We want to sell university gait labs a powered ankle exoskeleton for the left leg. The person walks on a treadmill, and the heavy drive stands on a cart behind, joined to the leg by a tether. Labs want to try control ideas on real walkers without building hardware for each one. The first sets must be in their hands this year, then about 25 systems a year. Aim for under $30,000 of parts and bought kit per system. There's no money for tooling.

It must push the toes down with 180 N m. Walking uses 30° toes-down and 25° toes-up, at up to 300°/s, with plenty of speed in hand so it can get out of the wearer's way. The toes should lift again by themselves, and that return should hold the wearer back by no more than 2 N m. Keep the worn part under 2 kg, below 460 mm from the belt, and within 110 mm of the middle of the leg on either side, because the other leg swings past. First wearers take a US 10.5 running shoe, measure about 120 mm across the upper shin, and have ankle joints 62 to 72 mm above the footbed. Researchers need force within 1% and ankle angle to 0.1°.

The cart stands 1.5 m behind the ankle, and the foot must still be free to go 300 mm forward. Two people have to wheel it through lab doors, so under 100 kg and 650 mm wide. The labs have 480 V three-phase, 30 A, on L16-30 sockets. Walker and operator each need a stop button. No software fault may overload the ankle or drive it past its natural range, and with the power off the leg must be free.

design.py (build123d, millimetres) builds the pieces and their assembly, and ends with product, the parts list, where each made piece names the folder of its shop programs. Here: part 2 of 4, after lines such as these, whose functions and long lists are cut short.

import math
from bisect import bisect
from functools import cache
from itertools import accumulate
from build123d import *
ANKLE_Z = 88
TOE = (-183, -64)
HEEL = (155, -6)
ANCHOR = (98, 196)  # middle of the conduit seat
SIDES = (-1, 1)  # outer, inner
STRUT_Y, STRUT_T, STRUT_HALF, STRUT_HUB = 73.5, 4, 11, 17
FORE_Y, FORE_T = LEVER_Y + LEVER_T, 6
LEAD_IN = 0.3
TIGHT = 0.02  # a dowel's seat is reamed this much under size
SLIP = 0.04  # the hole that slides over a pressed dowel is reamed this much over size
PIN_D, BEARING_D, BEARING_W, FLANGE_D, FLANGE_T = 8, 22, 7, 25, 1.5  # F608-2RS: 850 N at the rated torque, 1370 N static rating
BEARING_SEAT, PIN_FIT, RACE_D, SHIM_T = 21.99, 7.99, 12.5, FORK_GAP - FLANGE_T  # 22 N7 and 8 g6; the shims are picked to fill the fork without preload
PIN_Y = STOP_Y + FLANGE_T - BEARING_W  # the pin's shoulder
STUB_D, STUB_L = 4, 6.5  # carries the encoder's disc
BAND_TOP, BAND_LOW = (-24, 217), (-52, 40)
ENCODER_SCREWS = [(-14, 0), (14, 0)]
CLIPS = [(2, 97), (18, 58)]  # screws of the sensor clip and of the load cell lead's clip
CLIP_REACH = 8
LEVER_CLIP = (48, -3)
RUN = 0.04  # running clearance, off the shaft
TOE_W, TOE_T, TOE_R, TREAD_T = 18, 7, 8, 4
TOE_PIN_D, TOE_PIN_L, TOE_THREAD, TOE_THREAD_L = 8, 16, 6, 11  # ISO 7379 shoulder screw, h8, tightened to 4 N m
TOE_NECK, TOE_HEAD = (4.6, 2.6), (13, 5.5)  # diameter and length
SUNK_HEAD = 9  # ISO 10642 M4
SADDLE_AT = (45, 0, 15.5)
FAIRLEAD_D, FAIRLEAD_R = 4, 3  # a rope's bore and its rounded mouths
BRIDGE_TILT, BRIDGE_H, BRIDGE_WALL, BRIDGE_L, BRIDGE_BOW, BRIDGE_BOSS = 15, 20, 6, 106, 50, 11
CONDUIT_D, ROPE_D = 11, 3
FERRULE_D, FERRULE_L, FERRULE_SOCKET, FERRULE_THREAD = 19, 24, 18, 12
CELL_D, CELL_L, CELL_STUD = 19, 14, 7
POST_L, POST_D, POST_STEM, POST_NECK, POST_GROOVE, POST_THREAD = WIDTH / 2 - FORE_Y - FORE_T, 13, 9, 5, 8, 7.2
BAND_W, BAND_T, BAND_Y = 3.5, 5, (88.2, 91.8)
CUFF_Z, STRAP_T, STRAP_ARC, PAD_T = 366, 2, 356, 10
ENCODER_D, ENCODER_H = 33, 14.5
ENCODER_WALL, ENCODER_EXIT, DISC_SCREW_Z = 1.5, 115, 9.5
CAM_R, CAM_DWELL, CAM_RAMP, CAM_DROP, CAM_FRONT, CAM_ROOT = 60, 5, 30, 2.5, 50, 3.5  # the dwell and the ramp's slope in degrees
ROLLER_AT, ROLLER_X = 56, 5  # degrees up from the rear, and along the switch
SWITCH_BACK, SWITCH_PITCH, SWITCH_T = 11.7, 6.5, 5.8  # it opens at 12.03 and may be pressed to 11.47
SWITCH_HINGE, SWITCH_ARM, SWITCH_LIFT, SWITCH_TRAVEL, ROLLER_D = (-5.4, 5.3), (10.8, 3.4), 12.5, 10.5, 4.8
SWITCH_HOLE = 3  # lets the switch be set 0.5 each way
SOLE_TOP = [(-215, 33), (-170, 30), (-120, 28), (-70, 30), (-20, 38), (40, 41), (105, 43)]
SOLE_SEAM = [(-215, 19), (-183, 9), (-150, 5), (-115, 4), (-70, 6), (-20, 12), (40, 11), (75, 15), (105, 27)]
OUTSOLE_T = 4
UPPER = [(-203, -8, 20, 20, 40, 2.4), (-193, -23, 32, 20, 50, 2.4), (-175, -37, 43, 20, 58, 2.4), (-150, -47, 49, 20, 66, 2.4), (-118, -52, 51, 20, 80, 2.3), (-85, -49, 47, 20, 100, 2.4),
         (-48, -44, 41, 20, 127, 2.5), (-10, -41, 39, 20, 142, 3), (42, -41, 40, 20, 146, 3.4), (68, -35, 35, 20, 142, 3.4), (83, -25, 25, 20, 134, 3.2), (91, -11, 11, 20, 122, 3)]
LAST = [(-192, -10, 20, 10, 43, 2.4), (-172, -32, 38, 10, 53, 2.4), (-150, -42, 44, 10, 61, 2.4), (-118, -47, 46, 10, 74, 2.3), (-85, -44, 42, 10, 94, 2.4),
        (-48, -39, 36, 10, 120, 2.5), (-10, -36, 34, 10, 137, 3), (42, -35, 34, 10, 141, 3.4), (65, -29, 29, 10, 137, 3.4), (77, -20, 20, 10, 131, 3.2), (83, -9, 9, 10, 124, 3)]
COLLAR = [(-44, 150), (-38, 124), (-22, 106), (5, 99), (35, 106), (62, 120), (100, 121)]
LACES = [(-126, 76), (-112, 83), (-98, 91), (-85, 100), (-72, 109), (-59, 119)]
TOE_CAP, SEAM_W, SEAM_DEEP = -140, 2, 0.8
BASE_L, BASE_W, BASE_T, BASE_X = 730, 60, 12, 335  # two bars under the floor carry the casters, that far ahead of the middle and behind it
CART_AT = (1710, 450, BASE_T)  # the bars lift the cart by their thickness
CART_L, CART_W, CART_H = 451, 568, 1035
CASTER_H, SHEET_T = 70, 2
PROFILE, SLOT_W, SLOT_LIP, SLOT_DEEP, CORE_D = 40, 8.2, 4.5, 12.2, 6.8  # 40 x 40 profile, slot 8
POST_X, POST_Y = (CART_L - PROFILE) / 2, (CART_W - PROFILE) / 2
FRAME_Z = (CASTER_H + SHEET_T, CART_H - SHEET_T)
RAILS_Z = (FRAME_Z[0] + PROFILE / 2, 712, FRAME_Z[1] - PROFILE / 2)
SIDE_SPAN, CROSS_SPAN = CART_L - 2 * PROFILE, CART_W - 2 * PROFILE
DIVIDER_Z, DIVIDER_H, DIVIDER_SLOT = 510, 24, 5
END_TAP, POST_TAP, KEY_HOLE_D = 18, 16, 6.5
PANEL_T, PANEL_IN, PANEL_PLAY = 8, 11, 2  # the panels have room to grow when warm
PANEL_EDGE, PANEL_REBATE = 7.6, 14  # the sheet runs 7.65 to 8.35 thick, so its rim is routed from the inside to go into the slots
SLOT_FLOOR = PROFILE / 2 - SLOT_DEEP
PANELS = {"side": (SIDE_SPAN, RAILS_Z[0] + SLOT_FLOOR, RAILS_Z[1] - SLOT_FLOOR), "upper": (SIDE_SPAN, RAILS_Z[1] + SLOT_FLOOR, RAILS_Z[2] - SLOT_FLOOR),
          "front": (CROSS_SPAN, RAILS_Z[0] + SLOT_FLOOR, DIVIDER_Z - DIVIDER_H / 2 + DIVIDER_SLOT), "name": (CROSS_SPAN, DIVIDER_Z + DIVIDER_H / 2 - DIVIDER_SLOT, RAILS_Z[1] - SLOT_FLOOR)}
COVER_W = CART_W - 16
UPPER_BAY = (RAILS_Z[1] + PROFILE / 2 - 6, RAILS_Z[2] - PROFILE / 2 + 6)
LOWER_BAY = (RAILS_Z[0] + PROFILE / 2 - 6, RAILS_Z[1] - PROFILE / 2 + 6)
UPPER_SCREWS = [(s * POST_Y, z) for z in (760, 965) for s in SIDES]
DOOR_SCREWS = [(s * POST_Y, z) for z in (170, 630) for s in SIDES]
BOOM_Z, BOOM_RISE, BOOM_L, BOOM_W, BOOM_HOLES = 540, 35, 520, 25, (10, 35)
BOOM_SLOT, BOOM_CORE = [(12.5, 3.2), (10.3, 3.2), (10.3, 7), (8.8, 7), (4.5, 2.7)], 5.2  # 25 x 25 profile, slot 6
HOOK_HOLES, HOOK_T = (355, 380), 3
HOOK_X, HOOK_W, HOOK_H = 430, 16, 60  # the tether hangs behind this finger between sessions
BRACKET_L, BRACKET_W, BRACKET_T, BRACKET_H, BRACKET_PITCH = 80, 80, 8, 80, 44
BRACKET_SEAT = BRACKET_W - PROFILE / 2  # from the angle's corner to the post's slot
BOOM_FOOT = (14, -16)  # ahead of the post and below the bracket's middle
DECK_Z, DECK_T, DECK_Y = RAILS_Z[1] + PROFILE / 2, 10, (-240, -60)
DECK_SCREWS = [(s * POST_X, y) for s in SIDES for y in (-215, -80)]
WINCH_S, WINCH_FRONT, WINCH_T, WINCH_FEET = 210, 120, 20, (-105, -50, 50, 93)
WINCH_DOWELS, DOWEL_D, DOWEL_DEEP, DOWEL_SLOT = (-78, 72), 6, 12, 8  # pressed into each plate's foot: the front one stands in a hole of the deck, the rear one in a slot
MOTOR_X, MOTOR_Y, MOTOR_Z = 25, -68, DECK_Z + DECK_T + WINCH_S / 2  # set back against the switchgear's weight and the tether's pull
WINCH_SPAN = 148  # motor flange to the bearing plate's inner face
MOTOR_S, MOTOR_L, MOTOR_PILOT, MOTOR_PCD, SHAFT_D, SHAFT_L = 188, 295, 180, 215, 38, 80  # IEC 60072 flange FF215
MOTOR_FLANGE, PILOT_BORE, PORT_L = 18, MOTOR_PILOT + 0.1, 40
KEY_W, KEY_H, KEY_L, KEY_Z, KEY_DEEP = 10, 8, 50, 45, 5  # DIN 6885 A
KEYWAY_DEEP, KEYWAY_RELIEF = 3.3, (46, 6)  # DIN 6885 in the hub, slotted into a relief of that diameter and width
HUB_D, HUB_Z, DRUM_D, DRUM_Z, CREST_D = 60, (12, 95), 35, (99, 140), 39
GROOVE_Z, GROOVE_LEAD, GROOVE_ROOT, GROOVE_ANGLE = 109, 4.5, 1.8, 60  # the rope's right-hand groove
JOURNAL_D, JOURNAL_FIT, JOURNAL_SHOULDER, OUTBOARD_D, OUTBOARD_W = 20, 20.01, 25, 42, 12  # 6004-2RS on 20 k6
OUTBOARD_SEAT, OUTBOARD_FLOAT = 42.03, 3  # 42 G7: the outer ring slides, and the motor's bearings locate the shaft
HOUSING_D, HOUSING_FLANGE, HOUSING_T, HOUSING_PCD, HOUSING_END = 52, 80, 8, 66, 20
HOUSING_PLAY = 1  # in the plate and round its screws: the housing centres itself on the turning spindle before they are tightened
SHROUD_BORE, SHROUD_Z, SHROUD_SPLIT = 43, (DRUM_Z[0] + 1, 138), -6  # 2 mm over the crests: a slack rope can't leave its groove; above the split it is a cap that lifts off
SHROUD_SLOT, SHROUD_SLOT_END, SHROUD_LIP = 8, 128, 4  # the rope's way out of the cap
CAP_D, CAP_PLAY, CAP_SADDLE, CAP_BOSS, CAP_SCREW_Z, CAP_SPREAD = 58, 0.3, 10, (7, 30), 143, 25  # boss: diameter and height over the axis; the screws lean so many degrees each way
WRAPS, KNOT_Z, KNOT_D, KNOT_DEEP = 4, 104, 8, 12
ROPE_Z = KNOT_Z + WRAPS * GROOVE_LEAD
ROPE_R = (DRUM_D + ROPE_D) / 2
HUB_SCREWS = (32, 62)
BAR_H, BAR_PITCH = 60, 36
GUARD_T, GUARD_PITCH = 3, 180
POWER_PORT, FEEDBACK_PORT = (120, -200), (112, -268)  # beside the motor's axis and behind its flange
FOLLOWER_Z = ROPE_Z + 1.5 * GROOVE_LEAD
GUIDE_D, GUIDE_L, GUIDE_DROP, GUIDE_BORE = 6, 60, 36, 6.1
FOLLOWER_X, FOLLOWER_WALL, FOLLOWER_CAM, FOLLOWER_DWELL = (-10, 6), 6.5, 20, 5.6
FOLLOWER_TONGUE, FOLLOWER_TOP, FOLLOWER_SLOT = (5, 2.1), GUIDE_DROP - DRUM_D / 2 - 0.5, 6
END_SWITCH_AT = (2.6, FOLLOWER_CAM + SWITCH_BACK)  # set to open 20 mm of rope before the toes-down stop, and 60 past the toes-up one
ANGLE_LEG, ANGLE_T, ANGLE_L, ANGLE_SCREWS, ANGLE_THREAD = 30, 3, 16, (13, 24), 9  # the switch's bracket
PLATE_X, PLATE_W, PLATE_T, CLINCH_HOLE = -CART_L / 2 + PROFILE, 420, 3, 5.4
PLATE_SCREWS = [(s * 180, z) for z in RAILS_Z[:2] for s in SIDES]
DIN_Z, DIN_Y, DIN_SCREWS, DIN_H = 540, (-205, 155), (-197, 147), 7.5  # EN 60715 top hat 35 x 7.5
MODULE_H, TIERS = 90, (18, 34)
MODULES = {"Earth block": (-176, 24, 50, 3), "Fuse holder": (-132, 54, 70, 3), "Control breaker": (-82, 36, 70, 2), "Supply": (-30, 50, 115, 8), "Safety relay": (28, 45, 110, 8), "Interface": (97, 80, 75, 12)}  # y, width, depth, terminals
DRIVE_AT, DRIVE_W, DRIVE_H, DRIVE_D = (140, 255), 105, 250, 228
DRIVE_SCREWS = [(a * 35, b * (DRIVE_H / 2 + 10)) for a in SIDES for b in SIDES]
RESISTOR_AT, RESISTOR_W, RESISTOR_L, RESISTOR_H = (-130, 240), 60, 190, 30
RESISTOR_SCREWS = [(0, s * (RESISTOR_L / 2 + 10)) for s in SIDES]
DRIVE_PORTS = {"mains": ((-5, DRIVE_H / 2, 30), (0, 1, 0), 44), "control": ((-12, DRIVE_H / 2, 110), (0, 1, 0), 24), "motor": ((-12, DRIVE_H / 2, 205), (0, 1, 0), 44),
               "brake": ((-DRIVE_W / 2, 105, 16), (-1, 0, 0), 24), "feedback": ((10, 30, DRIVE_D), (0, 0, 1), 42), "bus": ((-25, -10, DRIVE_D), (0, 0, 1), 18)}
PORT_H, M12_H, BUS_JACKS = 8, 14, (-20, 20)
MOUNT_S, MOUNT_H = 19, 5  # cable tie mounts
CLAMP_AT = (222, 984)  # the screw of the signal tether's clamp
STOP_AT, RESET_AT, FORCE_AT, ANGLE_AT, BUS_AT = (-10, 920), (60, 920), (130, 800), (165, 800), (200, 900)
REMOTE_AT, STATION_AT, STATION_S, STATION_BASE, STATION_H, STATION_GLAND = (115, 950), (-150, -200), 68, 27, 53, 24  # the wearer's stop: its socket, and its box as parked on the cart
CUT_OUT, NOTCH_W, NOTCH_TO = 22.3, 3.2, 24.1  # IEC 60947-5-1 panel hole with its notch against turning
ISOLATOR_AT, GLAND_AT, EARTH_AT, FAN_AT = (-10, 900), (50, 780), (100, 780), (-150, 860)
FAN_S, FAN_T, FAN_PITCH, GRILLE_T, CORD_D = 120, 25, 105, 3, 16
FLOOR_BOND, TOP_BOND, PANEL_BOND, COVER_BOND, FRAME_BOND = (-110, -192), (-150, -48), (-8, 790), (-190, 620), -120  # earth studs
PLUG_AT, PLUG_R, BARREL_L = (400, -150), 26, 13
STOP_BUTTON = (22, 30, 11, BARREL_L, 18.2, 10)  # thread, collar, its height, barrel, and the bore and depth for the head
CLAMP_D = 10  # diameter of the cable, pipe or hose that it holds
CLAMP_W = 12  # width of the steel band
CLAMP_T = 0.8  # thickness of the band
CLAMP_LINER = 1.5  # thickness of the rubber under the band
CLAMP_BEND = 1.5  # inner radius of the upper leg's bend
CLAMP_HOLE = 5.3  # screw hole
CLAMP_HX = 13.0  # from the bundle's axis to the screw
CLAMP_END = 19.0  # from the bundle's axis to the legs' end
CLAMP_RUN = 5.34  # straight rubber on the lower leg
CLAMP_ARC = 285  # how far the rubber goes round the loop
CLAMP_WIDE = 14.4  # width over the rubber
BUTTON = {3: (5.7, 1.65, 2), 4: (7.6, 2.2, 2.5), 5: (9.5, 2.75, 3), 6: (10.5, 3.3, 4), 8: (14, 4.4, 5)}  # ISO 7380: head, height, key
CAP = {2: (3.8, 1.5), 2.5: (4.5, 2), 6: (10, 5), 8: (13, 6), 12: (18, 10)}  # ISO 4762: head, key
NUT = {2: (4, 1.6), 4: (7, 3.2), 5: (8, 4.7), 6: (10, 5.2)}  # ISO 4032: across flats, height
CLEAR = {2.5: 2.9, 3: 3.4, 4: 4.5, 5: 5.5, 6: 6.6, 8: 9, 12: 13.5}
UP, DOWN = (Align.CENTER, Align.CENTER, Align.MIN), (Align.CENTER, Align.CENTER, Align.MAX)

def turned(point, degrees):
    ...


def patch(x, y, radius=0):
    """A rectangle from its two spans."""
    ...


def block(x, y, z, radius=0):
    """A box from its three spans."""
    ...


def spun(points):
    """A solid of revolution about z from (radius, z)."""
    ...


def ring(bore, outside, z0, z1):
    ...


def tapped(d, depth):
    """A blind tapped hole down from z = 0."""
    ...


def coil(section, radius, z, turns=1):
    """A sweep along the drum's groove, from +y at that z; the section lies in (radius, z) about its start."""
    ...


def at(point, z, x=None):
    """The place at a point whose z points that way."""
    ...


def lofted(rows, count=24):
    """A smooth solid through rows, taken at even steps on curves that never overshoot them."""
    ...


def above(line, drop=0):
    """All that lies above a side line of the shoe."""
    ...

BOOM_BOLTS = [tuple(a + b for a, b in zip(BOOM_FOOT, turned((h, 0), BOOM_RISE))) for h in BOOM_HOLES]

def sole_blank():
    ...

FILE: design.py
def make_shoe_outsole():
    with BuildPart() as sole:
        add(sole_blank())
        add(above(SOLE_SEAM, OUTSOLE_T), mode=Mode.INTERSECT)
        add(above(SOLE_SEAM), mode=Mode.SUBTRACT)
        add(block((TOE[0] + TOE_W / 2 + 1, SOLE_SEAM[-1][0]), (-80, 80), (0, 30)), mode=Mode.INTERSECT)
    return sole.part


def make_shoe_upper():
    with BuildPart() as seam:  # behind the toe cap
        add(block((TOE_CAP, TOE_CAP + SEAM_W), (-80, 80), (0, 100)))
        add(lofted([(x, y0 + SEAM_DEEP, y1 - SEAM_DEEP, z0, z1 - SEAM_DEEP, n) for x, y0, y1, z0, z1, n in UPPER]), mode=Mode.SUBTRACT)
    with BuildPart() as upper:
        add(lofted(UPPER))
        add(seam.part, mode=Mode.SUBTRACT)
        for x, z in LACES:
            with BuildLine(Plane.YZ.offset(x)) as lace:
                ThreePointArc((-22, z - 10), (0, z + 0.5), (21, z - 10))
            with BuildSketch(Plane(lace.line @ 0, z_dir=lace.line % 0)):
                Circle(2.5)
            sweep(path=lace.line)
        add(lofted(LAST), mode=Mode.SUBTRACT)
        add(above(SOLE_TOP), mode=Mode.INTERSECT)
        add(above(COLLAR), mode=Mode.SUBTRACT)
    return upper.part


def make_band():
    """A latex loop as stretched between its posts; the four give 1.5 N m at full toes-down."""
    span = math.dist(BAND_TOP, BAND_LOW)
    with BuildPart() as band:
        with BuildSketch():
            with Locations((span / 2, 0)):
                SlotCenterToCenter(span, POST_NECK + 2 * BAND_T)
                SlotCenterToCenter(span, POST_NECK, mode=Mode.SUBTRACT)
        extrude(amount=BAND_W)
    return band.part


def make_load_cell():
    with BuildPart() as cell:
        Cylinder(CELL_D / 2, CELL_L, align=UP)
        chamfer(cell.edges().filter_by(GeomType.CIRCLE), 1.5)
        with Locations((0, 0, CELL_L / 2)):
            Cylinder(6 / 2, CELL_L + 2 * CELL_STUD)  # M6 studs
            Cylinder(2.5, CELL_D / 2 + 3, rotation=(90, 0, 0), align=UP)  # the lead's sleeve
    return cell.part


def make_encoder():
    with BuildPart() as case:
        Cylinder(ENCODER_D / 2, ENCODER_H, align=UP)
        Cylinder(BEARING_D / 2 + 0.2, ENCODER_H - 0.6, align=UP, mode=Mode.SUBTRACT)
        with Locations(*ENCODER_SCREWS):
            Hole(2.7 / 2)
    return case.part


def make_encoder_disc():
    with BuildPart() as disc:
        add(ring(STUB_D, 11, 7.3, 13))
        add(ring(STUB_D, 20, 11.8, 12.4))
        with Locations(at((0, 0, DISC_SCREW_Z), (1, 0, 0))):
            Cylinder(3 / 2, 6, align=UP, mode=Mode.SUBTRACT)
    return disc.part


def make_limit_switch():
    with BuildPart() as case:
        add(block((-6.4, 6.4), (-1.5, 5), (0, SWITCH_T)))
        with Locations(*[(s * SWITCH_PITCH / 2, 0) for s in SIDES]):
            Hole(2.1 / 2)
        with Locations((*SWITCH_HINGE, SWITCH_T / 2)):
            Cylinder(0.65, 3.4, mode=Mode.SUBTRACT)
        with Locations(*[(x, -3.25, SWITCH_T / 2) for x in (-5, 0, 5)]):
            Box(0.5, 3.5, 1.2)
    return case.part


def make_switch_lever():
    reach, rise = SWITCH_ARM
    with BuildPart() as lever:
        with Locations(Pos(*SWITCH_HINGE, SWITCH_T / 2) * Rot(0, 0, SWITCH_LIFT)):
            Cylinder(0.6, 3.2)
            Box(reach, 0.3, 3.2, align=(Align.MIN, Align.CENTER, Align.CENTER))
            with Locations((reach, rise / 2)):
                Box(2, rise + 0.3, 3.2)
            with Locations(SWITCH_ARM):
                Cylinder(ROLLER_D / 2, 2.6)
    return lever.part


def make_ankle_outer_ring():
    """z = 0 is the flange's seat."""
    bore = RACE_D / 2 + 0.2
    return spun([(bore, FLANGE_T - BEARING_W), (BEARING_D / 2, FLANGE_T - BEARING_W), (BEARING_D / 2, 0), (FLANGE_D / 2, 0), (FLANGE_D / 2, FLANGE_T), (bore, FLANGE_T)])


def make_bush(bore, length, flange, play=0):
    inside, outside = (bore + play) / 2, bore / 2 + 1.03  # oversize for an H7 seat
    return spun([(inside, 1 - length), (bore / 2 + 0.6, 1 - length), (outside, 1.7 - length), (outside, 0), (flange / 2, 0), (flange / 2, 1), (inside, 1)])


def make_grommet(bore, wall):
    r = bore / 2
    return spun([(r, -wall - 1.5), (r + 3, -wall - 1.5), (r + 3, -wall), (r + 1.5, -wall), (r + 1.5, 0), (r + 3, 0), (r + 2, 2), (r, 2)])


def make_clip(d):
    """A nylon P-clip; the screw is at the origin and the cable runs along y."""
    with BuildPart() as clip:
        add(block((-3.5, CLIP_REACH), (-3.5, 3.5), (0, 2)))
        with Locations(at((CLIP_REACH, 0, d / 2 + 1), (0, 1, 0))):
            Cylinder(d / 2 + 1, 7)
            Cylinder(d / 2, 7, mode=Mode.SUBTRACT)
        Hole(3.2 / 2)
    return clip.part


def socketed(outline, key, depth):
    """A turned screw with a hexagon socket in its top."""
    with BuildPart() as screw:
        add(outline)
        with BuildSketch(Plane.XY.offset(outline.bounding_box().max.Z)):
            RegularPolygon(key / 2, 6, major_radius=False)
        extrude(amount=-depth, mode=Mode.SUBTRACT)
    return screw.part


@cache
def make_button_screw(d, length):
    head, high, key = BUTTON[d]
    with BuildPart() as screw:
        with BuildSketch(Plane.XZ):
            with BuildLine():
                Polyline((0.65 * key, high), (0, high), (0, -length), (0.4 * d, -length), (d / 2, 0.1 * d - length), (d / 2, 0), (head / 2, 0), (head / 2, 0.15 * high))
                RadiusArc((head / 2, 0.15 * high), (0.65 * key, high), -0.6 * head)
            make_face()
        revolve(axis=Axis.Z)
    return socketed(screw.part, key, 0.6 * high)


@cache
def make_cap_screw(d, length):
    head, key = CAP[d]
    return socketed(spun([(0, -length), (0.4 * d, -length), (d / 2, 0.1 * d - length), (d / 2, 0), (head / 2, 0), (head / 2, 0.9 * d), (head / 2 - 0.1 * d, d), (0, d)]), key, 0.55 * d)


def make_set_screw(d, length):
    return socketed(spun([(0, -length), (0.35 * d, -length), (d / 2, 0.15 * d - length), (d / 2, 0), (0, 0)]), d / 2, d / 2)


def make_sunk_screw(length):
    return socketed(spun([(0, -length), (1.6, -length), (2, 0.4 - length), (2, 2 - SUNK_HEAD / 2), (SUNK_HEAD / 2, 0), (0, 0)]), 2.5, 1.8)


def make_shoulder_screw():
    r, thread, neck, head, top = PIN_FIT / 2, TOE_THREAD / 2, TOE_NECK[0] / 2, TOE_HEAD[0] / 2, TOE_PIN_L + TOE_HEAD[1]
    return socketed(spun([(0, -TOE_THREAD_L), (thread - 0.6, -TOE_THREAD_L), (thread, 0.6 - TOE_THREAD_L), (thread, -TOE_NECK[1]), (neck, -TOE_NECK[1]), (neck, 0), (r - 0.2, 0), (r, 0.2), (r, TOE_PIN_L),
                          (head, TOE_PIN_L), (head, top - 0.5), (head - 0.5, top), (0, top)]), 4, 3.3)


def make_dowel(d, length):
    r = (d + 0.01) / 2  # m6
    return spun([(0, 0), (r - 0.3, 0), (r, 0.6), (r, length - 0.6), (r - 0.3, length), (0, length)])


def make_clinch_nut():
    return spun([(2, -0.9), (CLINCH_HOLE / 2, -0.9), (CLINCH_HOLE / 2, 0), (3.95, 0), (3.95, 2), (2, 2)])


def make_nut(d, flats=None, height=None):
    flats, height = (flats, height) if flats else NUT[d]
    with BuildPart() as nut:
        with BuildSketch():
            RegularPolygon(flats / 2, 6, major_radius=False)
            Circle(d / 2, mode=Mode.SUBTRACT)
        extrude(amount=height)
    return nut.part


# ---------------------------------------------------------------- cart frame

def t_slot(cavity):
    """The slot in a profile's +x face."""
    face, lip, floor, mouth = PROFILE / 2, PROFILE / 2 - SLOT_LIP, SLOT_FLOOR, SLOT_W / 2
    half = [(face, mouth), (lip, mouth), (lip, 7), (face - 2, 7), (face - 2, cavity), (floor + cavity - 6.5, cavity), (floor, 6.5)]
    return Face(Wire.make_polygon(half + [(x, -y) for x, y in half[::-1]]))


@cache
def profile_section():
    with BuildSketch() as section:
        RectangleRounded(PROFILE, PROFILE, 3)
        with PolarLocations(0, 4):
            add(t_slot(11), mode=Mode.SUBTRACT)
        with GridLocations(31, 31, 2, 2):
            RectangleRounded(5.5, 5.5, 1.5, mode=Mode.SUBTRACT)
        Circle(CORE_D / 2, mode=Mode.SUBTRACT)
    return section.sketch


@cache
def divider_section():
    with BuildSketch() as section:
        RectangleRounded(PROFILE, DIVIDER_H, 2)
        with PolarLocations(0, 2):
            add(t_slot(9), mode=Mode.SUBTRACT)
        with GridLocations(0, DIVIDER_H, 1, 2):
            Rectangle(SLOT_W, 2 * DIVIDER_SLOT, mode=Mode.SUBTRACT)
        Circle(CORE_D / 2, mode=Mode.SUBTRACT)
    return section.sketch


def profile_bar(section, length, thread):
    """A length of profile, tapped M8 at both ends."""
    with BuildPart() as bar:
        extrude(section, length)
        with Locations((0, 0, 0), (0, 0, length)):
            Cylinder(8 / 2, 2 * thread, mode=Mode.SUBTRACT)
    return bar.part


KEY_HOLES = [z - FRAME_Z[0] for z in (*RAILS_Z, DIVIDER_Z)]  # a hexagon key reaches the rails' screws through the post


def make_post():
    with BuildPart() as post:
        add(profile_bar(profile_section(), FRAME_Z[1] - FRAME_Z[0], POST_TAP))
        with Locations(*[at((0, 0, z), way) for z in KEY_HOLES for way in ((1, 0, 0), (0, 1, 0))]):
            Cylinder(KEY_HOLE_D / 2, PROFILE, mode=Mode.SUBTRACT)
    return post.part


def make_side_rail():
    return profile_bar(profile_section(), SIDE_SPAN, END_TAP)


def make_cross_rail():
    return profile_bar(profile_section(), CROSS_SPAN, END_TAP)


def make_divider():
    return profile_bar(divider_section(), CROSS_SPAN, END_TAP)


def sheet(x, y, thickness, holes=(), radius=3):
    """A flat panel with round holes, given as (diameter, places)."""
    with BuildPart() as panel:
        with BuildSketch():
            add(patch(x, y, radius))
            for d, places in holes:
                with Locations(*places):
                    Circle(d / 2, mode=Mode.SUBTRACT)
        extrude(amount=thickness)
    return panel.part


def across(size):
    return -size / 2, size / 2


def infill(bay):
    """z = 0 is the outer face."""
    span, low, high = PANELS[bay]
    width, height = span + 2 * PANEL_IN, high - low - PANEL_PLAY
    with BuildPart() as panel:
        extrude(patch(across(width), (0, height), 6), PANEL_EDGE)
        extrude(patch(across(width - 2 * PANEL_REBATE), (PANEL_REBATE, height - PANEL_REBATE), 3), PANEL_T)
    return panel.part


def make_side_panel():
    return infill("side")


def make_upper_panel():
    return infill("upper")


def make_front_panel():
    return infill("front")


def make_name_panel():
    return infill("name")


CORNERS = [(a * POST_X, b * POST_Y) for a in SIDES for b in SIDES]
CONDUIT_AT = (MOTOR_Y - ROPE_Z, MOTOR_Z + ROPE_R)
FAN_SCREWS = [(FAN_AT[0] + a * FAN_PITCH / 2, FAN_AT[1] + b * FAN_PITCH / 2) for a in SIDES for b in SIDES]
GEAR_SCREWS = [(y, DIN_Z) for y in DIN_SCREWS] + [(p[0] + y, p[1] + z) for p, holes in ((DRIVE_AT, DRIVE_SCREWS), (RESISTOR_AT, RESISTOR_SCREWS)) for y, z in holes]


def make_floor_sheet():
    return sheet(across(CART_L), across(CART_W), SHEET_T, [(CLEAR[8], CORNERS), (CLEAR[5], [FLOOR_BOND])])


def make_base_bar():
    """Lies under the floor and is screwed to both posts of a side; the casters' stems are screwed into its ends."""
    return sheet(across(BASE_L), across(BASE_W), BASE_T, [(CLEAR[8], [(s * POST_X, 0) for s in SIDES]), (8, [(s * BASE_X, 0) for s in SIDES])], 6)


def make_top_sheet():
    return sheet(across(CART_L), across(CART_W), SHEET_T, [(CLEAR[8], CORNERS), (CLEAR[5], [TOP_BOND])])


def notch(place):
    """Above a switch's round hole, for its lug."""
    return Pos(*place) * block(across(NOTCH_W), (0, NOTCH_TO - CUT_OUT / 2), (0, SHEET_T), 0.5)


def make_control_panel():
    with BuildPart() as panel:
        add(sheet(across(COVER_W), UPPER_BAY, SHEET_T, [(CLEAR[5], [*UPPER_SCREWS, PANEL_BOND, CLAMP_AT]), (CUT_OUT, [STOP_AT, RESET_AT, BUS_AT]), (16.2, [FORCE_AT, ANGLE_AT, REMOTE_AT]), (CONDUIT_D + 4, [CONDUIT_AT])]))
        add(notch(STOP_AT), mode=Mode.SUBTRACT)
    return panel.part


def make_mains_panel():
    with BuildPart() as panel:
        add(sheet(across(COVER_W), UPPER_BAY, SHEET_T, [(CLEAR[5], [*UPPER_SCREWS, EARTH_AT]), (CUT_OUT, [ISOLATOR_AT]), (25.3, [GLAND_AT]), (CLEAR[4], FAN_SCREWS)]))
        add(notch(ISOLATOR_AT), mode=Mode.SUBTRACT)
        with BuildSketch():
            for k in range(-5, 6):  # the fan's grille
                with Locations((FAN_AT[0], FAN_AT[1] + 9 * k)):
                    SlotOverall(2 * round(math.sqrt(55 ** 2 - (9 * k) ** 2)), 5)
        extrude(amount=SHEET_T, mode=Mode.SUBTRACT)
    return panel.part


def make_rear_cover():
    with BuildPart() as cover:
        add(sheet(across(COVER_W), LOWER_BAY, SHEET_T, [(CLEAR[5], [*DOOR_SCREWS, COVER_BOND])]))
        with BuildSketch():
            with Locations((0, LOWER_BAY[0] + 90)):
                with GridLocations(130, 14, 3, 7):  # air inlet
                    SlotOverall(110, 5)
        extrude(amount=SHEET_T, mode=Mode.SUBTRACT)
    return cover.part


def make_mounting_plate():
    return sheet(across(PLATE_W), (RAILS_Z[0] - 12, RAILS_Z[1] + 12), PLATE_T, [(CLEAR[5], PLATE_SCREWS), (CLINCH_HOLE, GEAR_SCREWS)])


def boom_section():
    with BuildSketch() as section:
        RectangleRounded(BOOM_W, BOOM_W, 1.5)
        with PolarLocations(0, 4):
            Polygon(*BOOM_SLOT, *[(x, -y) for x, y in BOOM_SLOT[::-1]], align=None, mode=Mode.SUBTRACT)
        Circle(BOOM_CORE / 2, mode=Mode.SUBTRACT)
    return section.sketch


def make_boom():
    with BuildPart() as boom:
        extrude(Plane.YZ * boom_section(), BOOM_L)
        with Locations(*[(x, 0) for x in BOOM_HOLES + HOOK_HOLES]):
            Hole(CLEAR[6] / 2)
    return boom.part


def make_tether_hook():
    with BuildPart() as hook:
        with BuildSketch() as outline:
            add(patch((HOOK_HOLES[0] - BOOM_W / 2, HOOK_X), across(BOOM_W)))
            add(patch((HOOK_X - HOOK_W, HOOK_X), (0, HOOK_H)))
            fillet(outline.vertices(), 5)
            with Locations(*[(x, 0) for x in HOOK_HOLES]):
                Circle(CLEAR[6] / 2, mode=Mode.SUBTRACT)
        extrude(amount=HOOK_T)
    return hook.part


def make_boom_bracket():
    with BuildPart() as bracket:
        add(block((0, BRACKET_L), (0, BRACKET_T), across(BRACKET_H)))
        add(block((0, BRACKET_T), (0, BRACKET_W), across(BRACKET_H)))
        with Locations(*[at((x, 0, -z), (0, 1, 0)) for x, z in BOOM_BOLTS]):
            Cylinder(CLEAR[6] / 2, 3 * BRACKET_T, mode=Mode.SUBTRACT)
        with Locations(*[at((0, BRACKET_SEAT, s * BRACKET_PITCH / 2), (1, 0, 0)) for s in SIDES]):
            Cylinder(CLEAR[8] / 2, 3 * BRACKET_T, mode=Mode.SUBTRACT)
    return bracket.part


# ---------------------------------------------------------------- winch; z runs along the motor's shaft from its flange

WINCH_PLATES_Y = (MOTOR_Y - WINCH_T / 2, MOTOR_Y - WINCH_SPAN - WINCH_T / 2)
FOOT_SCREWS = [(MOTOR_X + x, y) for y in WINCH_PLATES_Y for x in WINCH_FEET]
FOOT_DOWELS = [(MOTOR_X + x, y) for y in WINCH_PLATES_Y for x in WINCH_DOWELS]
DOWEL_HOLES, DOWEL_SLOTS = FOOT_DOWELS[::2], FOOT_DOWELS[1::2]
BAR_SCREWS = [(z, ROPE_R + s * BAR_PITCH / 2) for z in (WINCH_T / 2, WINCH_SPAN + WINCH_T / 2) for s in SIDES]
# holes in the edges of both winch plates: place, way out, thread, depth
EDGE_THREADS = ([((x, -WINCH_S / 2), (0, -1, 0), 8, 17) for x in WINCH_FEET] + [((-WINCH_FRONT, ROPE_R + s * BAR_PITCH / 2), (-1, 0, 0), 8, 17) for s in SIDES]
                + [((s * GUARD_PITCH / 2, WINCH_S / 2), (0, 1, 0), 5, 11) for s in SIDES])


def make_deck():
    with BuildPart() as deck:
        add(sheet(across(CART_L - 4), DECK_Y, DECK_T, [(CLEAR[8], DECK_SCREWS + FOOT_SCREWS)], 5))
        with BuildSketch():
            with Locations(*DOWEL_HOLES):
                Circle((DOWEL_D + SLIP) / 2)
            with Locations(*DOWEL_SLOTS):
                SlotOverall(DOWEL_SLOT, DOWEL_D + SLIP)
        extrude(amount=DECK_T, mode=Mode.SUBTRACT)
        chamfer(deck.edges(Select.LAST).group_by(Axis.Z)[-1], LEAD_IN)
    return deck.part


def winch_plate():
    seat = (DOWEL_D - TIGHT) / 2
    with BuildPart() as plate:
        add(block((-WINCH_FRONT, WINCH_S / 2), across(WINCH_S), (0, WINCH_T), 3))
        for place, way, d, depth in EDGE_THREADS:
            with Locations(at((*place, WINCH_T / 2), way)):
                add(tapped(d, depth), mode=Mode.SUBTRACT)
        with Locations(*[at((x, -WINCH_S / 2, WINCH_T / 2), (0, -1, 0)) for x in WINCH_DOWELS]):
            add(spun([(0, 0), (0, -DOWEL_DEEP - 1.8), (seat, -DOWEL_DEEP), (seat, 0)]), mode=Mode.SUBTRACT)
    return plate.part


def make_motor_plate():
    with BuildPart() as plate:
        add(winch_plate())
        with Locations(Rot(180, 0, 0)):
            CounterSinkHole(PILOT_BORE / 2, PILOT_BORE / 2 + LEAD_IN, counter_sink_angle=90)  # FF215 pilot, 180 E8
        with PolarLocations(MOTOR_PCD / 2, 4, 45):
            Hole(12 / 2)
    return plate.part


HOUSING_SCREWS = [turned((HOUSING_PCD / 2, 0), a) for a in range(45, 360, 90)]

HOUSING_Z, SEAT_Z = WINCH_SPAN + WINCH_T, (WINCH_SPAN - OUTBOARD_FLOAT, WINCH_SPAN + OUTBOARD_W + OUTBOARD_FLOAT)
CAP_SCREWS = [Rot(0, 0, s * CAP_SPREAD) * at((0, CAP_BOSS[1], CAP_SCREW_Z), (0, 1, 0)) for s in SIDES]
ANGLE_THREADS = [(END_SWITCH_AT[1], -GUIDE_DROP - SWITCH_T / 2 - down) for down in ANGLE_SCREWS]
ANGLE_HOLES = [WINCH_SPAN - FOLLOWER_Z - END_SWITCH_AT[0] + s * SWITCH_PITCH / 2 for s in SIDES]


def make_bearing_plate():
    with BuildPart() as plate:
        add(winch_plate())
        Hole((HOUSING_D + HOUSING_PLAY) / 2)
        with Locations(*HOUSING_SCREWS):
            Hole(6 / 2)
        with Locations((0, -GUIDE_DROP)):
            Hole((GUIDE_D - TIGHT) / 2)
        with Locations(*[at((x, y, 0), (0, 0, -1)) for x, y in ANGLE_THREADS]):
            add(tapped(4, ANGLE_THREAD), mode=Mode.SUBTRACT)
        with BuildSketch():
            with GridLocations(124, 0, 2, 1):
                RectangleRounded(44, 130, 12)
        extrude(amount=WINCH_T, mode=Mode.SUBTRACT)
    return plate.part


def make_bearing_housing():
    """Carries the spindle's bearing, and goes on under the drum as the lower part of its shroud."""
    r, flange, shroud, seat, end = (d / 2 for d in (HOUSING_D, HOUSING_FLANGE, SHROUD_BORE, OUTBOARD_SEAT, HOUSING_END))
    mouth, back = SHROUD_Z[0], HOUSING_Z + HOUSING_T
    with BuildPart() as housing:
        add(spun([(shroud + 1, mouth), (r - 1, mouth), (r, mouth + 1), (r, HOUSING_Z), (flange, HOUSING_Z), (flange, back), (end, back), (end, SEAT_Z[1]), (seat, SEAT_Z[1]), (seat, SEAT_Z[0]),
                  (shroud, SEAT_Z[0] - 2), (shroud, mouth + 1)]))
        add(block(across(HOUSING_FLANGE), (SHROUD_SPLIT, flange), SHROUD_Z), mode=Mode.SUBTRACT)  # the cap's place
        with BuildSketch(Plane.XZ):
            SlotCenterPoint((0, mouth), (0, DRUM_Z[1]), FOLLOWER_SLOT)  # the follower's way
        extrude(amount=flange, mode=Mode.SUBTRACT)
        with Locations(*[(x, y, back) for x, y in HOUSING_SCREWS]):
            Hole((6 + HOUSING_PLAY) / 2)
        with Locations(*CAP_SCREWS):
            Hole(3 / 2, CAP_BOSS[1] / 2)
    return housing.part


def make_shroud_cap():
    """Lifts off upward for a rope change: the wraps and both ends of the knot's hole then lie open, and the bearing stays as it was centred."""
    with BuildPart() as cap:
        for d, mode in ((CAP_D, Mode.ADD), (SHROUD_BORE, Mode.SUBTRACT)):
            with BuildSketch(Plane.XY.offset(SHROUD_Z[0])):
                SlotCenterPoint((0, -CAP_D), (0, 0), d)
            extrude(amount=WINCH_SPAN - 1 - SHROUD_Z[0], mode=mode)
        split(bisect_by=Plane.ZX.offset(SHROUD_SPLIT + CAP_PLAY))
        with Locations(*CAP_SCREWS):
            Cylinder(CAP_BOSS[0] / 2, 3, align=DOWN)
            Hole(CLEAR[3] / 2, CAP_BOSS[1] / 2)
        with BuildSketch(Plane.XY.offset(SHROUD_Z[1] - CAP_PLAY)):  # a saddle is left, which sits on the housing
            Circle(HOUSING_D / 2)
            Rectangle(HOUSING_FLANGE, 2 * CAP_SADDLE)
        extrude(amount=WINCH_T, mode=Mode.SUBTRACT)
        with BuildSketch(Plane.YZ.offset(-SHROUD_LIP)):
            SlotCenterPoint((ROPE_R, SHROUD_Z[0]), (ROPE_R, SHROUD_SLOT_END), SHROUD_SLOT)  # the rope's way out
        extrude(amount=-CAP_D / 2, mode=Mode.SUBTRACT)
    return cap.part


def make_drum_follower():
    near, far = FOLLOWER_X
    ramp = (far - near - FOLLOWER_DWELL) / 2
    root = FOLLOWER_CAM - ramp * math.tan(math.radians(CAM_RAMP))
    with BuildPart() as follower:
        with BuildSketch():
            Polygon((near, -FOLLOWER_WALL), (far, -FOLLOWER_WALL), (far, root), (far - ramp, FOLLOWER_CAM), (near + ramp, FOLLOWER_CAM), (near, root), align=None)
        extrude(amount=FOLLOWER_WALL, both=True)
        with BuildSketch():
            SlotOverall(*FOLLOWER_TONGUE, rotation=90)
        extrude(amount=FOLLOWER_TOP)
        Cylinder(GUIDE_BORE / 2, GUIDE_L, rotation=(0, 90, 0), mode=Mode.SUBTRACT)
    return follower.part


def make_switch_bracket():
    """A length of angle: the switch lies on the leg along x, and the other is screwed to the bearing plate."""
    with BuildPart() as bracket:
        add(block((0, ANGLE_LEG), (0, ANGLE_T), across(ANGLE_L)))
        add(block((0, ANGLE_T), (0, ANGLE_LEG), across(ANGLE_L)))
        with Locations(*[at((x, 0, 0), (0, -1, 0)) for x in ANGLE_HOLES]):
            Hole(SWITCH_HOLE / 2)
        with Locations(*[at((0, y, 0), (-1, 0, 0)) for y in ANGLE_SCREWS]):
            Hole(CLEAR[4] / 2)
    return bracket.part


def make_anchor_bar():
    return sheet((0, WINCH_SPAN + WINCH_T), (ROPE_R - BAR_H / 2, ROPE_R + BAR_H / 2), BRIDGE_H, [(CLEAR[8], BAR_SCREWS), (FERRULE_THREAD, [(ROPE_Z, ROPE_R)])])


def make_guard():
    return sheet((-WINCH_FRONT, WINCH_S / 2), (WINCH_PLATES_Y[1] - WINCH_T / 2, MOTOR_Y), GUARD_T, [(6, [(s * GUARD_PITCH / 2, y) for s in SIDES for y in WINCH_PLATES_Y])])


SPINDLE_END, KEYWAY_END = WINCH_SPAN + OUTBOARD_W + 1, SHAFT_L - KEYWAY_RELIEF[1]


def make_spindle():
    hub, bore, relief, drum, crest, shoulder, journal = (d / 2 for d in (HUB_D, SHAFT_D, KEYWAY_RELIEF[0], DRUM_D, CREST_D, JOURNAL_SHOULDER, JOURNAL_FIT))
    deep = crest - drum + 0.1
    mouth = GROOVE_ROOT / 2 + deep * math.tan(math.radians(GROOVE_ANGLE / 2))
    groove = Face(Wire.make_polygon([(0, -GROOVE_ROOT / 2), (deep, -mouth), (deep, mouth), (0, GROOVE_ROOT / 2)]))
    with BuildPart() as spindle:
        add(spun([(0, SHAFT_L), (relief, SHAFT_L), (relief, KEYWAY_END), (bore, KEYWAY_END), (bore, HUB_Z[0] + 1), (bore + 1, HUB_Z[0]), (hub - 1, HUB_Z[0]), (hub, HUB_Z[0] + 1), (hub, HUB_Z[1]), (hub - 4, DRUM_Z[0]),
                  (drum - 0.1, DRUM_Z[0]), (drum - 0.1, GROOVE_Z), (crest, GROOVE_Z), (crest, DRUM_Z[1]), (shoulder, DRUM_Z[1]), (shoulder, WINCH_SPAN), (journal, WINCH_SPAN), (journal, SPINDLE_END - 1),
                  (journal - 1, SPINDLE_END), (0, SPINDLE_END)]))
        add(block((0, bore + KEYWAY_DEEP), across(KEY_W), (HUB_Z[0], KEYWAY_END)), mode=Mode.SUBTRACT)
        with Locations(*[at((0, 0, z), (0, 1, 0)) for z in HUB_SCREWS]):
            Cylinder(8 / 2, HUB_D, align=UP, mode=Mode.SUBTRACT)
        with Locations(at((0, -drum, KNOT_Z), (0, -1, 0))):
            Cylinder(FAIRLEAD_D / 2, DRUM_D, align=DOWN, mode=Mode.SUBTRACT)
            add(spun([(0, 0), (0, -KNOT_DEEP - 0.3 * KNOT_D), (KNOT_D / 2, -KNOT_DEEP), (KNOT_D / 2, 0)]), mode=Mode.SUBTRACT)  # the rope's knot lies sunk in this hole
        for k in range(math.ceil((DRUM_Z[1] - KNOT_Z) / GROOVE_LEAD) + 1):
            add(coil(groove, drum, KNOT_Z + k * GROOVE_LEAD), mode=Mode.SUBTRACT)
    return spindle.part


# ---------------------------------------------------------------- bought parts of the cart

def make_motor():
    with BuildPart() as motor:
        with BuildSketch():
            RectangleRounded(MOTOR_S, MOTOR_S, 14)
            with PolarLocations(MOTOR_PCD / 2, 4, 45):
                Circle(CLEAR[12] / 2, mode=Mode.SUBTRACT)
        extrude(amount=-MOTOR_FLANGE)
        with BuildSketch():
            RegularPolygon(MOTOR_S / 2, 8, major_radius=False, rotation=22.5)
        extrude(amount=55 - MOTOR_L)
        Cylinder(MOTOR_S / 2 - 8, MOTOR_L, align=DOWN)  # encoder housing
        Cylinder((MOTOR_PILOT - RUN) / 2, 4, align=UP)
        Cylinder(SHAFT_D / 2 + 0.05, 80, mode=Mode.SUBTRACT)
        for (x, z), d in ((POWER_PORT, 40), (FEEDBACK_PORT, 23)):  # angled sockets, mouths down
            add(block((80, x + d / 2 + 1), across(d + 2), (z - d / 2 - 1, z + d / 2 + 1), 4))
            with Locations(at((x, 0, z), (0, -1, 0))):
                Cylinder(d / 2, PORT_L, align=UP)
    return motor.part


def make_motor_shaft():
    with BuildPart() as shaft:
        add(spun([(0, -40), (SHAFT_D / 2, -40), (SHAFT_D / 2, SHAFT_L - 1), (SHAFT_D / 2 - 1, SHAFT_L), (0, SHAFT_L)]))
        add(make_key(KEY_W - 0.03), mode=Mode.SUBTRACT)  # keyseat 10 P9
    return shaft.part


def make_key(width=KEY_W):
    with BuildPart() as key:
        with BuildSketch(Plane.YZ.offset(SHAFT_D / 2 - KEY_DEEP)):
            with Locations((0, KEY_Z)):
                SlotOverall(KEY_L, width, rotation=90)
        extrude(amount=KEY_H)
    return key.part


def make_rope_wraps():
    with BuildPart() as wraps:
        add(coil(Face(Wire.make_circle(ROPE_D / 2)), ROPE_R, KNOT_Z, WRAPS))
        with Locations(at((0, ROPE_R + ROPE_D / 2 + 0.2, KNOT_Z), (0, -1, 0))):
            Cylinder(ROPE_D / 2 + 0.2, DRUM_D, align=UP)  # the tail
        with Locations(at((0, -DRUM_D / 2, KNOT_Z), (0, 1, 0))):
            Cylinder(KNOT_D / 2 - 0.2, KNOT_DEEP, align=UP)  # the knot
    return wraps.part


def make_caster_plate():
    """The top of a levelling caster that stands on its foot; z = 0 bears on the cart."""
    with BuildPart() as plate:
        add(block(across(58), across(58), (-5, 0), 6))
        Cylinder(8 / 2, 14, align=UP)
    return plate.part


def make_caster():
    with BuildPart() as caster:
        add(spun([(0, -12), (24, -12), (24, -5), (0, -5)]))
        for z, long, wide in ((-12, 58, 52), (-40, 80, 60), (-58, 84, 60)):
            with BuildSketch(Plane.XY.offset(z)):
                with Locations(((long - 58) / 2, 0)):
                    RectangleRounded(long, wide, 22)
        loft(ruled=True)
        add(block((-40, 8), (-22, 22), (-38, -24)), mode=Mode.SUBTRACT)  # window of the thumbwheel
        add(block((10, 70), (-12, 12), (-60, -26)), mode=Mode.SUBTRACT)  # room for the wheel
    return caster.part


def make_caster_foot():
    with BuildPart() as foot:
        with Locations((-10, 0, -CASTER_H)):
            Cone(20, 17, CASTER_H - 58, align=UP)
    return foot.part


def make_caster_thumbwheel():
    with BuildPart() as wheel:
        with Locations((-12, 0, -31)):
            Cylinder(19, 14)
            with PolarLocations(19, 12):
                Cylinder(2, 14, mode=Mode.SUBTRACT)
    return wheel.part


def make_caster_wheel():
    with BuildPart() as wheel:
        with Locations(at((33, 0, -48), (0, 1, 0))):
            Cylinder(21, 22)
            Cylinder(5, 24)
    return wheel.part


def make_slot_nut(d):
    """z = 0 bears on the slot's lips; the slot runs along x."""
    half = [(3.9, 1.2), (3.9, 0), (6.75, 0), (6.75, -4), (4.35, -6.4)]
    with BuildPart() as nut:
        with BuildSketch(Plane.YZ.offset(-8)):
            Polygon(*[(-y, z) for y, z in half], *half[::-1], align=None)
        extrude(amount=22)
        Hole(d / 2)
    return nut.part


def make_end_cap():
    with BuildPart() as cap:
        add(block(across(BOOM_W), across(BOOM_W), (0, 4), 1.5))
        with PolarLocations(0, 2, 0, 180):
            Box(BOOM_CORE, 0.8, 10, align=DOWN)  # ribs that crush in the profile's core
        Cylinder(BOOM_CORE / 2 - 0.5, 10, align=DOWN)
    return cap.part


def make_din_rail():
    half = [(13.5, 0), (13.5, DIN_H - 1), (17.5, DIN_H - 1), (17.5, DIN_H), (12.5, DIN_H), (12.5, 1)]
    with BuildPart() as rail:
        with BuildSketch(Plane.YZ.offset(DIN_Y[0])):
            Polygon(*half, *[(-y, z) for y, z in half[::-1]], align=None)
        extrude(amount=DIN_Y[1] - DIN_Y[0])
        with Locations(*[(x, 0) for x in DIN_SCREWS]):
            Hole(CLEAR[4] / 2)
    return rail.part


def make_module(name):
    """A unit for the top-hat rail, with two tiers of terminals in its top and its bottom."""
    _, width, depth, ways = MODULES[name]
    with BuildPart() as module:
        add(block(across(width), across(MODULE_H), (3.5, depth - 10)))
        add(block(across(width), across(45), (3.5, depth)))
        add(block(across(width), across(34), (0, DIN_H)), mode=Mode.SUBTRACT)
        add(block(across(width), across(35), (DIN_H - 1, DIN_H)), mode=Mode.SUBTRACT)
        with Locations(*[at((0, s * MODULE_H / 2, z), (0, s, 0)) for s in SIDES for z in TIERS]):
            with GridLocations(width / ways, 0, ways, 1):
                Box(0.6 * width / ways, 6, 2, mode=Mode.SUBTRACT)
        if name == "Interface":
            with Locations(*[(x, 0, depth) for x in BUS_JACKS]):
                Box(11.9, 8.5, 2, align=DOWN, mode=Mode.SUBTRACT)  # mouth of an RJ45 jack, IEC 60603-7
    return module.part


def make_tie_mount():
    with BuildPart() as mount:
        add(block(across(MOUNT_S), across(MOUNT_S), (0, 2), 2))
        add(block(across(9), across(6), (2, MOUNT_H)))
        add(block(across(5), across(6), (2, MOUNT_H - 1.2)), mode=Mode.SUBTRACT)
    return mount.part


def make_clamp_band():
    r, b = CLAMP_D / 2 + CLAMP_LINER + CLAMP_T / 2, CLAMP_BEND + CLAMP_T / 2  # to the middle of the band: the loop, the upper leg's bend
    zl, zu = r + CLAMP_T / 2, 1.5 * CLAMP_T + 0.2
    fall = math.asin((zl - zu - b) / (r + b))
    xb = (r + b) * math.cos(fall)
    deg = math.degrees(fall)
    with BuildPart() as band:
        with BuildLine(Plane.XZ) as path:
            Line((CLAMP_END, CLAMP_T / 2), (0, CLAMP_T / 2))
            CenterArc((0, zl), r, -90, -270 - deg)
            CenterArc((xb, zu + b), b, 180 - deg, 90 + deg)
            Line((xb, zu), (CLAMP_END, zu))
        with BuildSketch(Plane(origin=(CLAMP_END, 0, CLAMP_T / 2), x_dir=(0, 1, 0), z_dir=(-1, 0, 0))):
            Rectangle(CLAMP_W, CLAMP_T)
        sweep(path=path.line)
        with Locations((CLAMP_HX, 0)):
            Cylinder(CLAMP_HOLE / 2, 10, mode=Mode.SUBTRACT)
        fillet(band.edges().filter_by(Axis.Z).group_by(Axis.X)[-1], 0.4 * CLAMP_W)  # the legs' rounded ends
    return band.part


def make_clamp_liner():
    r = CLAMP_D / 2 + CLAMP_LINER  # the band's inside
    zl = r + CLAMP_T
    with BuildPart() as liner:
        with BuildSketch(Plane.YZ) as channel:  # a channel that grips the band's edges
            with Locations((0, (CLAMP_T + CLAMP_LINER - 0.8) / 2)):
                Rectangle(CLAMP_WIDE, CLAMP_T + CLAMP_LINER + 0.8)
            with Locations((0, CLAMP_T / 2)):
                Rectangle(CLAMP_W + 0.1, CLAMP_T + 0.1, mode=Mode.SUBTRACT)
            with Locations((0, -0.5)):
                Rectangle(CLAMP_W - 4, 1.2, mode=Mode.SUBTRACT)
        extrude(amount=CLAMP_RUN)
        revolve(channel.sketch, axis=Axis((0, 0, zl), (0, 1, 0)), revolution_arc=CLAMP_ARC)
        split(bisect_by=Plane.XY)  # the screw presses the lips flat on the face below
    return liner.part


def make_drive():
    with BuildPart() as drive:
        add(sheet(across(DRIVE_W), across(DRIVE_H + 36), 3, [(5, DRIVE_SCREWS)]))
        add(block(across(DRIVE_W), across(DRIVE_H), (3, DRIVE_D), 4))
        with Locations((DRIVE_W / 2, 0, 70)):
            with Locations(*[(0, 0, 12 * k) for k in range(-4, 5)]):
                Box(30, DRIVE_H, 7, mode=Mode.SUBTRACT)  # heat sink
        add(block((-20, 20), (80, 105), (DRIVE_D - 1, DRIVE_D)), mode=Mode.SUBTRACT)  # display
        for place, way, width in DRIVE_PORTS.values():
            with Locations(at(place, way) * Pos(0, 0, PORT_H)):
                Box(width, 18, PORT_H, align=DOWN)
                Box(width - 2, 16, 1, align=DOWN, mode=Mode.SUBTRACT)
    return drive.part


def make_resistor():
    with BuildPart() as resistor:
        add(sheet(across(RESISTOR_W - 16), across(RESISTOR_L + 36), 3, [(5, RESISTOR_SCREWS)]))
        add(block(across(RESISTOR_W), across(RESISTOR_L), (0, RESISTOR_H)))
        with Locations(*[(9 * k, 0, RESISTOR_H) for k in range(-2, 3)]):
            Box(4, RESISTOR_L, 6, mode=Mode.SUBTRACT)
    return resistor.part


def make_panel_unit(thread, collar, high, deep, bore=0, sunk=0):
    """A collar before the panel and a threaded barrel through it."""
    return spun([(0, -deep), (thread / 2, -deep), (thread / 2, 0), (collar / 2, 0), (collar / 2, high - 1), (collar / 2 - 1, high), (bore / 2, high), (bore / 2, high - sunk), (0, high - sunk)])


def make_keyed_unit(*sizes):
    """A panel switch, whose lug stands in the notch of its hole."""
    with BuildPart() as switch:
        add(make_panel_unit(*sizes))
        add(block(across(NOTCH_W - 0.3), (10, NOTCH_TO - CUT_OUT / 2 - 0.4), (0.2 - SHEET_T, 0)))
    return switch.part


def make_station_base():
    with BuildPart() as base:
        add(block(across(STATION_S), across(STATION_S), (0, STATION_BASE), 6))
        with Locations(at((STATION_S / 2, 0, STATION_BASE / 2), (1, 0, 0))):
            add(spun([(0, 0), (12, 0), (12, STATION_GLAND - 6), (7, STATION_GLAND), (0, STATION_GLAND)]))  # M20 gland
    return base.part


def make_station_lid():
    """z = 0 is its top, under the button's collar."""
    with BuildPart() as lid:
        add(block(across(STATION_S), across(STATION_S), (STATION_BASE - STATION_H, 0), 6))
        fillet(lid.edges().group_by(Axis.Z)[-1], 3)
        add(make_panel_unit(*STOP_BUTTON))
    return lid.part


def make_sensor_socket():
    """M12 x 1 to IEC 61076-2-101, with M16 x 1.5 through the panel."""
    return spun([(0, -15), (8, -15), (8, 0), (10, 0), (10, 4), (6, 4), (6, M12_H), (4.2, M12_H), (4.2, 5), (0, 5)])


def make_stop_head():
    with BuildPart() as head:
        with Locations((0, 0, 20)):
            Cylinder(20, 16, align=UP)
        fillet(head.edges().sort_by(Axis.Z)[-1], 9)
        with Locations((0, 0, 6)):
            Cylinder(9, 14, align=UP)
    return head.part


def make_isolator_knob():
    with BuildPart() as knob:
        add(spun([(0, -6), (5, -6), (5, 6), (20, 6), (19, 12), (0, 12)]))
        add(block(across(11), across(46), (8, 30), 4))
    return knob.part


def make_contact_block(width, height, depth):
    with BuildPart() as contacts:
        add(block(across(width), across(height), (-BARREL_L - depth, -BARREL_L), 2))
    return contacts.part


def make_gland():
    with BuildPart() as gland:
        add(make_nut(CORD_D, 30, 18))
        add(spun([(CORD_D / 2, -10), (12.5, -10), (12.5, 0), (14.5, 0), (14.5, 23), (10, 30), (CORD_D / 2, 30)]))
    return gland.part


def make_mains_plug():
    with BuildPart() as plug:
        add(spun([(0, 0), (14, 0), (18, 22), (PLUG_R, 34), (PLUG_R, 85), (0, 85)]))
        with Locations((0, 0, 85)):
            with PolarLocations(13, 4):
                Box(1.8, 9, 20, align=UP)
    return plug.part


def make_fan():
    with BuildPart() as frame:
        with BuildSketch(Plane.XY, Plane.XY.offset(FAN_T - 4)):
            RectangleRounded(FAN_S, FAN_S, 6)
        extrude(amount=4)
        with GridLocations(FAN_PITCH, FAN_PITCH, 2, 2):
            Cylinder(4.5, FAN_T, align=UP)
            Hole(4.3 / 2)
        Cylinder(FAN_S / 2 - 0.2, FAN_T, align=UP)
        Cylinder(FAN_S / 2 - 2, FAN_T, align=UP, mode=Mode.SUBTRACT)
        Cylinder(21, 3.5, align=UP)
        with PolarLocations(0, 2, 0, 180):
            Box(FAN_S - 2, 4, 3.5, align=UP)
        Cylinder(4, 15, align=UP)
    return frame.part


def make_finger_guard():
    with BuildPart() as guard:
        with BuildSketch():
            RectangleRounded(FAN_S, FAN_S, 6)
            for radius in range(57, 20, -7):
                Circle(radius, mode=Mode.SUBTRACT)
                Circle(radius - 5)
            with PolarLocations(0, 2, 45, 180):
                Rectangle(FAN_S, 3)
            with GridLocations(FAN_PITCH, FAN_PITCH, 2, 2):
                Circle(CLEAR[4] / 2, mode=Mode.SUBTRACT)
        extrude(amount=GRILLE_T)
    return guard.part


def make_fan_rotor():
    with BuildPart() as rotor:
        add(spun([(4.05, 4), (21, 4), (21, FAN_T - 1), (0, FAN_T - 1), (0, 15), (4.05, 15)]))
        with Locations((0, 0, 14)):
            with PolarLocations(36, 7):
                Box(38, 24, 1.2, rotation=(40, 0, 0))
    return rotor.part


# ---------------------------------------------------------------- places

def plate(y):
    """A side plate's frame at that y: x is u, y is v, and z points to the outer side."""
    return at((0, y, ANKLE_Z), (0, -1, 0))


def outward(y, places, sides=SIDES, way=1):
    """Places (u, v) at y from the middle of the leg, with z away from the leg, or toward it for way = -1."""
    return [at((u, s * y, ANKLE_Z + v), (0, s * way, 0)) for s in sides for u, v in places]


def on_face(x, places, way=1):
    """Places (y, z) on an upright face of the cart."""
    return [CART * at((x, y, z), (way, 0, 0), (0, way, 0)) for y, z in places]


def on_level(z, places, way=1):
    return [CART * at((x, y, z), (0, 0, way)) for x, y in places]


def spot(place, *point):
    return [round(c, 2) for c in (place * Pos(*point)).position]


def aim(place, *way):
    return [round(c, 4) for c in (place * Pos(*way)).position - place.position]


def rope_line(ankle):
    """From the heel rod to the conduit seat, at that angle of the ankle."""
    u, v = turned(ANCHOR, -ankle)
    return u - HEEL[0], v - HEEL[1]


def rope_lean(ankle):
    return math.degrees(math.atan2(*rope_line(ankle)))


OUTER, STRUT_OUT, FORE_OUT = SIDES[:1], STRUT_Y + STRUT_T, FORE_Y + FORE_T
TOE_PIN = Pos(TOE[0], 0, ANKLE_Z + TOE[1])
HEEL_ROD = Pos(HEEL[0], 0, ANKLE_Z + HEEL[1])
ANKLE_PINS = {s: at((0, s * PIN_Y, ANKLE_Z), (0, s, 0), (SADDLE_AT[0], 0, SADDLE_AT[2] - ANKLE_Z)) for s in SIDES}  # x points down the heel rope
LINK = HEEL_ROD * Rot(0, rope_lean(0), 0)
BRIDGE = Pos(ANCHOR[0], 0, ANKLE_Z + ANCHOR[1]) * Rot(0, -BRIDGE_TILT, 0)
CUFF = Pos(0, 0, CUFF_Z)
BOX = plate(-STRUT_OUT)
SWITCH = plate(-STRUT_Y) * Rot(0, 0, ROLLER_AT - 90) * at((-ROLLER_X, CAM_R + SWITCH_BACK, 0), (0, 0, -1))
BAND = Pos(*BAND_LOW) * Rot(0, 0, math.degrees(math.atan2(BAND_TOP[1] - BAND_LOW[1], BAND_TOP[0] - BAND_LOW[0])))
SENSOR_CLIP, STRUT_CLIP, HEEL_CLIP = BOX * Pos(*CLIPS[0]) * Rot(0, 0, 180), BOX * Pos(*CLIPS[1]), plate(-FORE_Y) * Pos(*LEVER_CLIP) * Rot(0, 0, -90)
CART = Pos(*CART_AT)
FRONT, REAR = -CART_L / 2 - SHEET_T, CART_L / 2 + SHEET_T
MOTOR = CART * at((MOTOR_X, MOTOR_Y, MOTOR_Z), (0, -1, 0))
FOLLOWER = MOTOR * at((0, -GUIDE_DROP, FOLLOWER_Z), (0, 1, 0), (0, 0, 1))
END_SWITCH = FOLLOWER * Pos(*END_SWITCH_AT, -SWITCH_T / 2) * Rot(0, 0, 180)
END_SCREWS = [END_SWITCH * Pos(s * SWITCH_PITCH / 2, 0) for s in SIDES]
BAR = MOTOR * at((-WINCH_FRONT, 0, 0), (-1, 0, 0), (0, 0, 1))
FERRULES = [BRIDGE * Pos(0, 0, BRIDGE_H / 2), BAR * Pos(ROPE_Z, ROPE_R, BRIDGE_H)]
CASTERS = [CART * Pos(a * BASE_X, b * POST_Y, CASTER_H - BASE_T) * Rot(0, 0, 180 * (a > 0)) for a in SIDES for b in SIDES]
SIDE_RAILS = [CART * at((-SIDE_SPAN / 2, s * POST_Y, z), (1, 0, 0)) for z in RAILS_Z for s in SIDES]
CROSS_RAILS = [CART * at((s * POST_X, -CROSS_SPAN / 2, z), (0, 1, 0)) for z in RAILS_Z for s in SIDES]
DIVIDER = CART * at((-POST_X, -CROSS_SPAN / 2, DIVIDER_Z), (0, 1, 0))
RAIL_ENDS = [rail * end for rails, span in ((SIDE_RAILS, SIDE_SPAN), ([*CROSS_RAILS, DIVIDER], CROSS_SPAN)) for rail in rails for end in (at((0, 0, -SLOT_LIP), (0, 0, -1)), Pos(0, 0, span + SLOT_LIP))]
BRACKET = CART * at((-CART_L / 2, POST_Y - BRACKET_SEAT, BOOM_Z), (0, 0, -1), (-1, 0, 0))
BRACKET_SCREWS = [(POST_Y, BOOM_Z + s * BRACKET_PITCH / 2) for s in SIDES]
BOOM = BRACKET * at((BOOM_FOOT[0], -BOOM_W / 2, -BOOM_FOOT[1]), (0, 1, 0)) * Rot(0, 0, BOOM_RISE)
GEAR_X = PLATE_X + PLATE_T
DRIVE, RESISTOR, DIN = on_face(GEAR_X, [DRIVE_AT, RESISTOR_AT, (0, DIN_Z)])
ON_DIN = {name: DIN * Pos(sizes[0], 0) for name, sizes in MODULES.items()}
STOP, RESET, FORCE_SOCKET, ANGLE_SOCKET, STOP_SOCKET, BUS, CONDUIT_HOLE = on_face(FRONT, [STOP_AT, RESET_AT, FORCE_AT, ANGLE_AT, REMOTE_AT, BUS_AT, CONDUIT_AT], -1)
CLAMP_SCREW, = on_face(FRONT, [CLAMP_AT], -1)
CLAMP = CLAMP_SCREW * Pos(-CLAMP_HX, 0)
STATION, = on_level(CART_H, [STATION_AT])
ISOLATOR, GLAND, EARTH = on_face(REAR, [ISOLATOR_AT, GLAND_AT, EARTH_AT])
FAN, = on_face(CART_L / 2, [FAN_AT], -1)
BEHIND = at((0, 0, -SHEET_T), (0, 0, -1))
PLUG = CART * at((*PLUG_AT, PLUG_R - BASE_T), (0, -1, 0))
UPRIGHT = Rot(0, 0, 90)
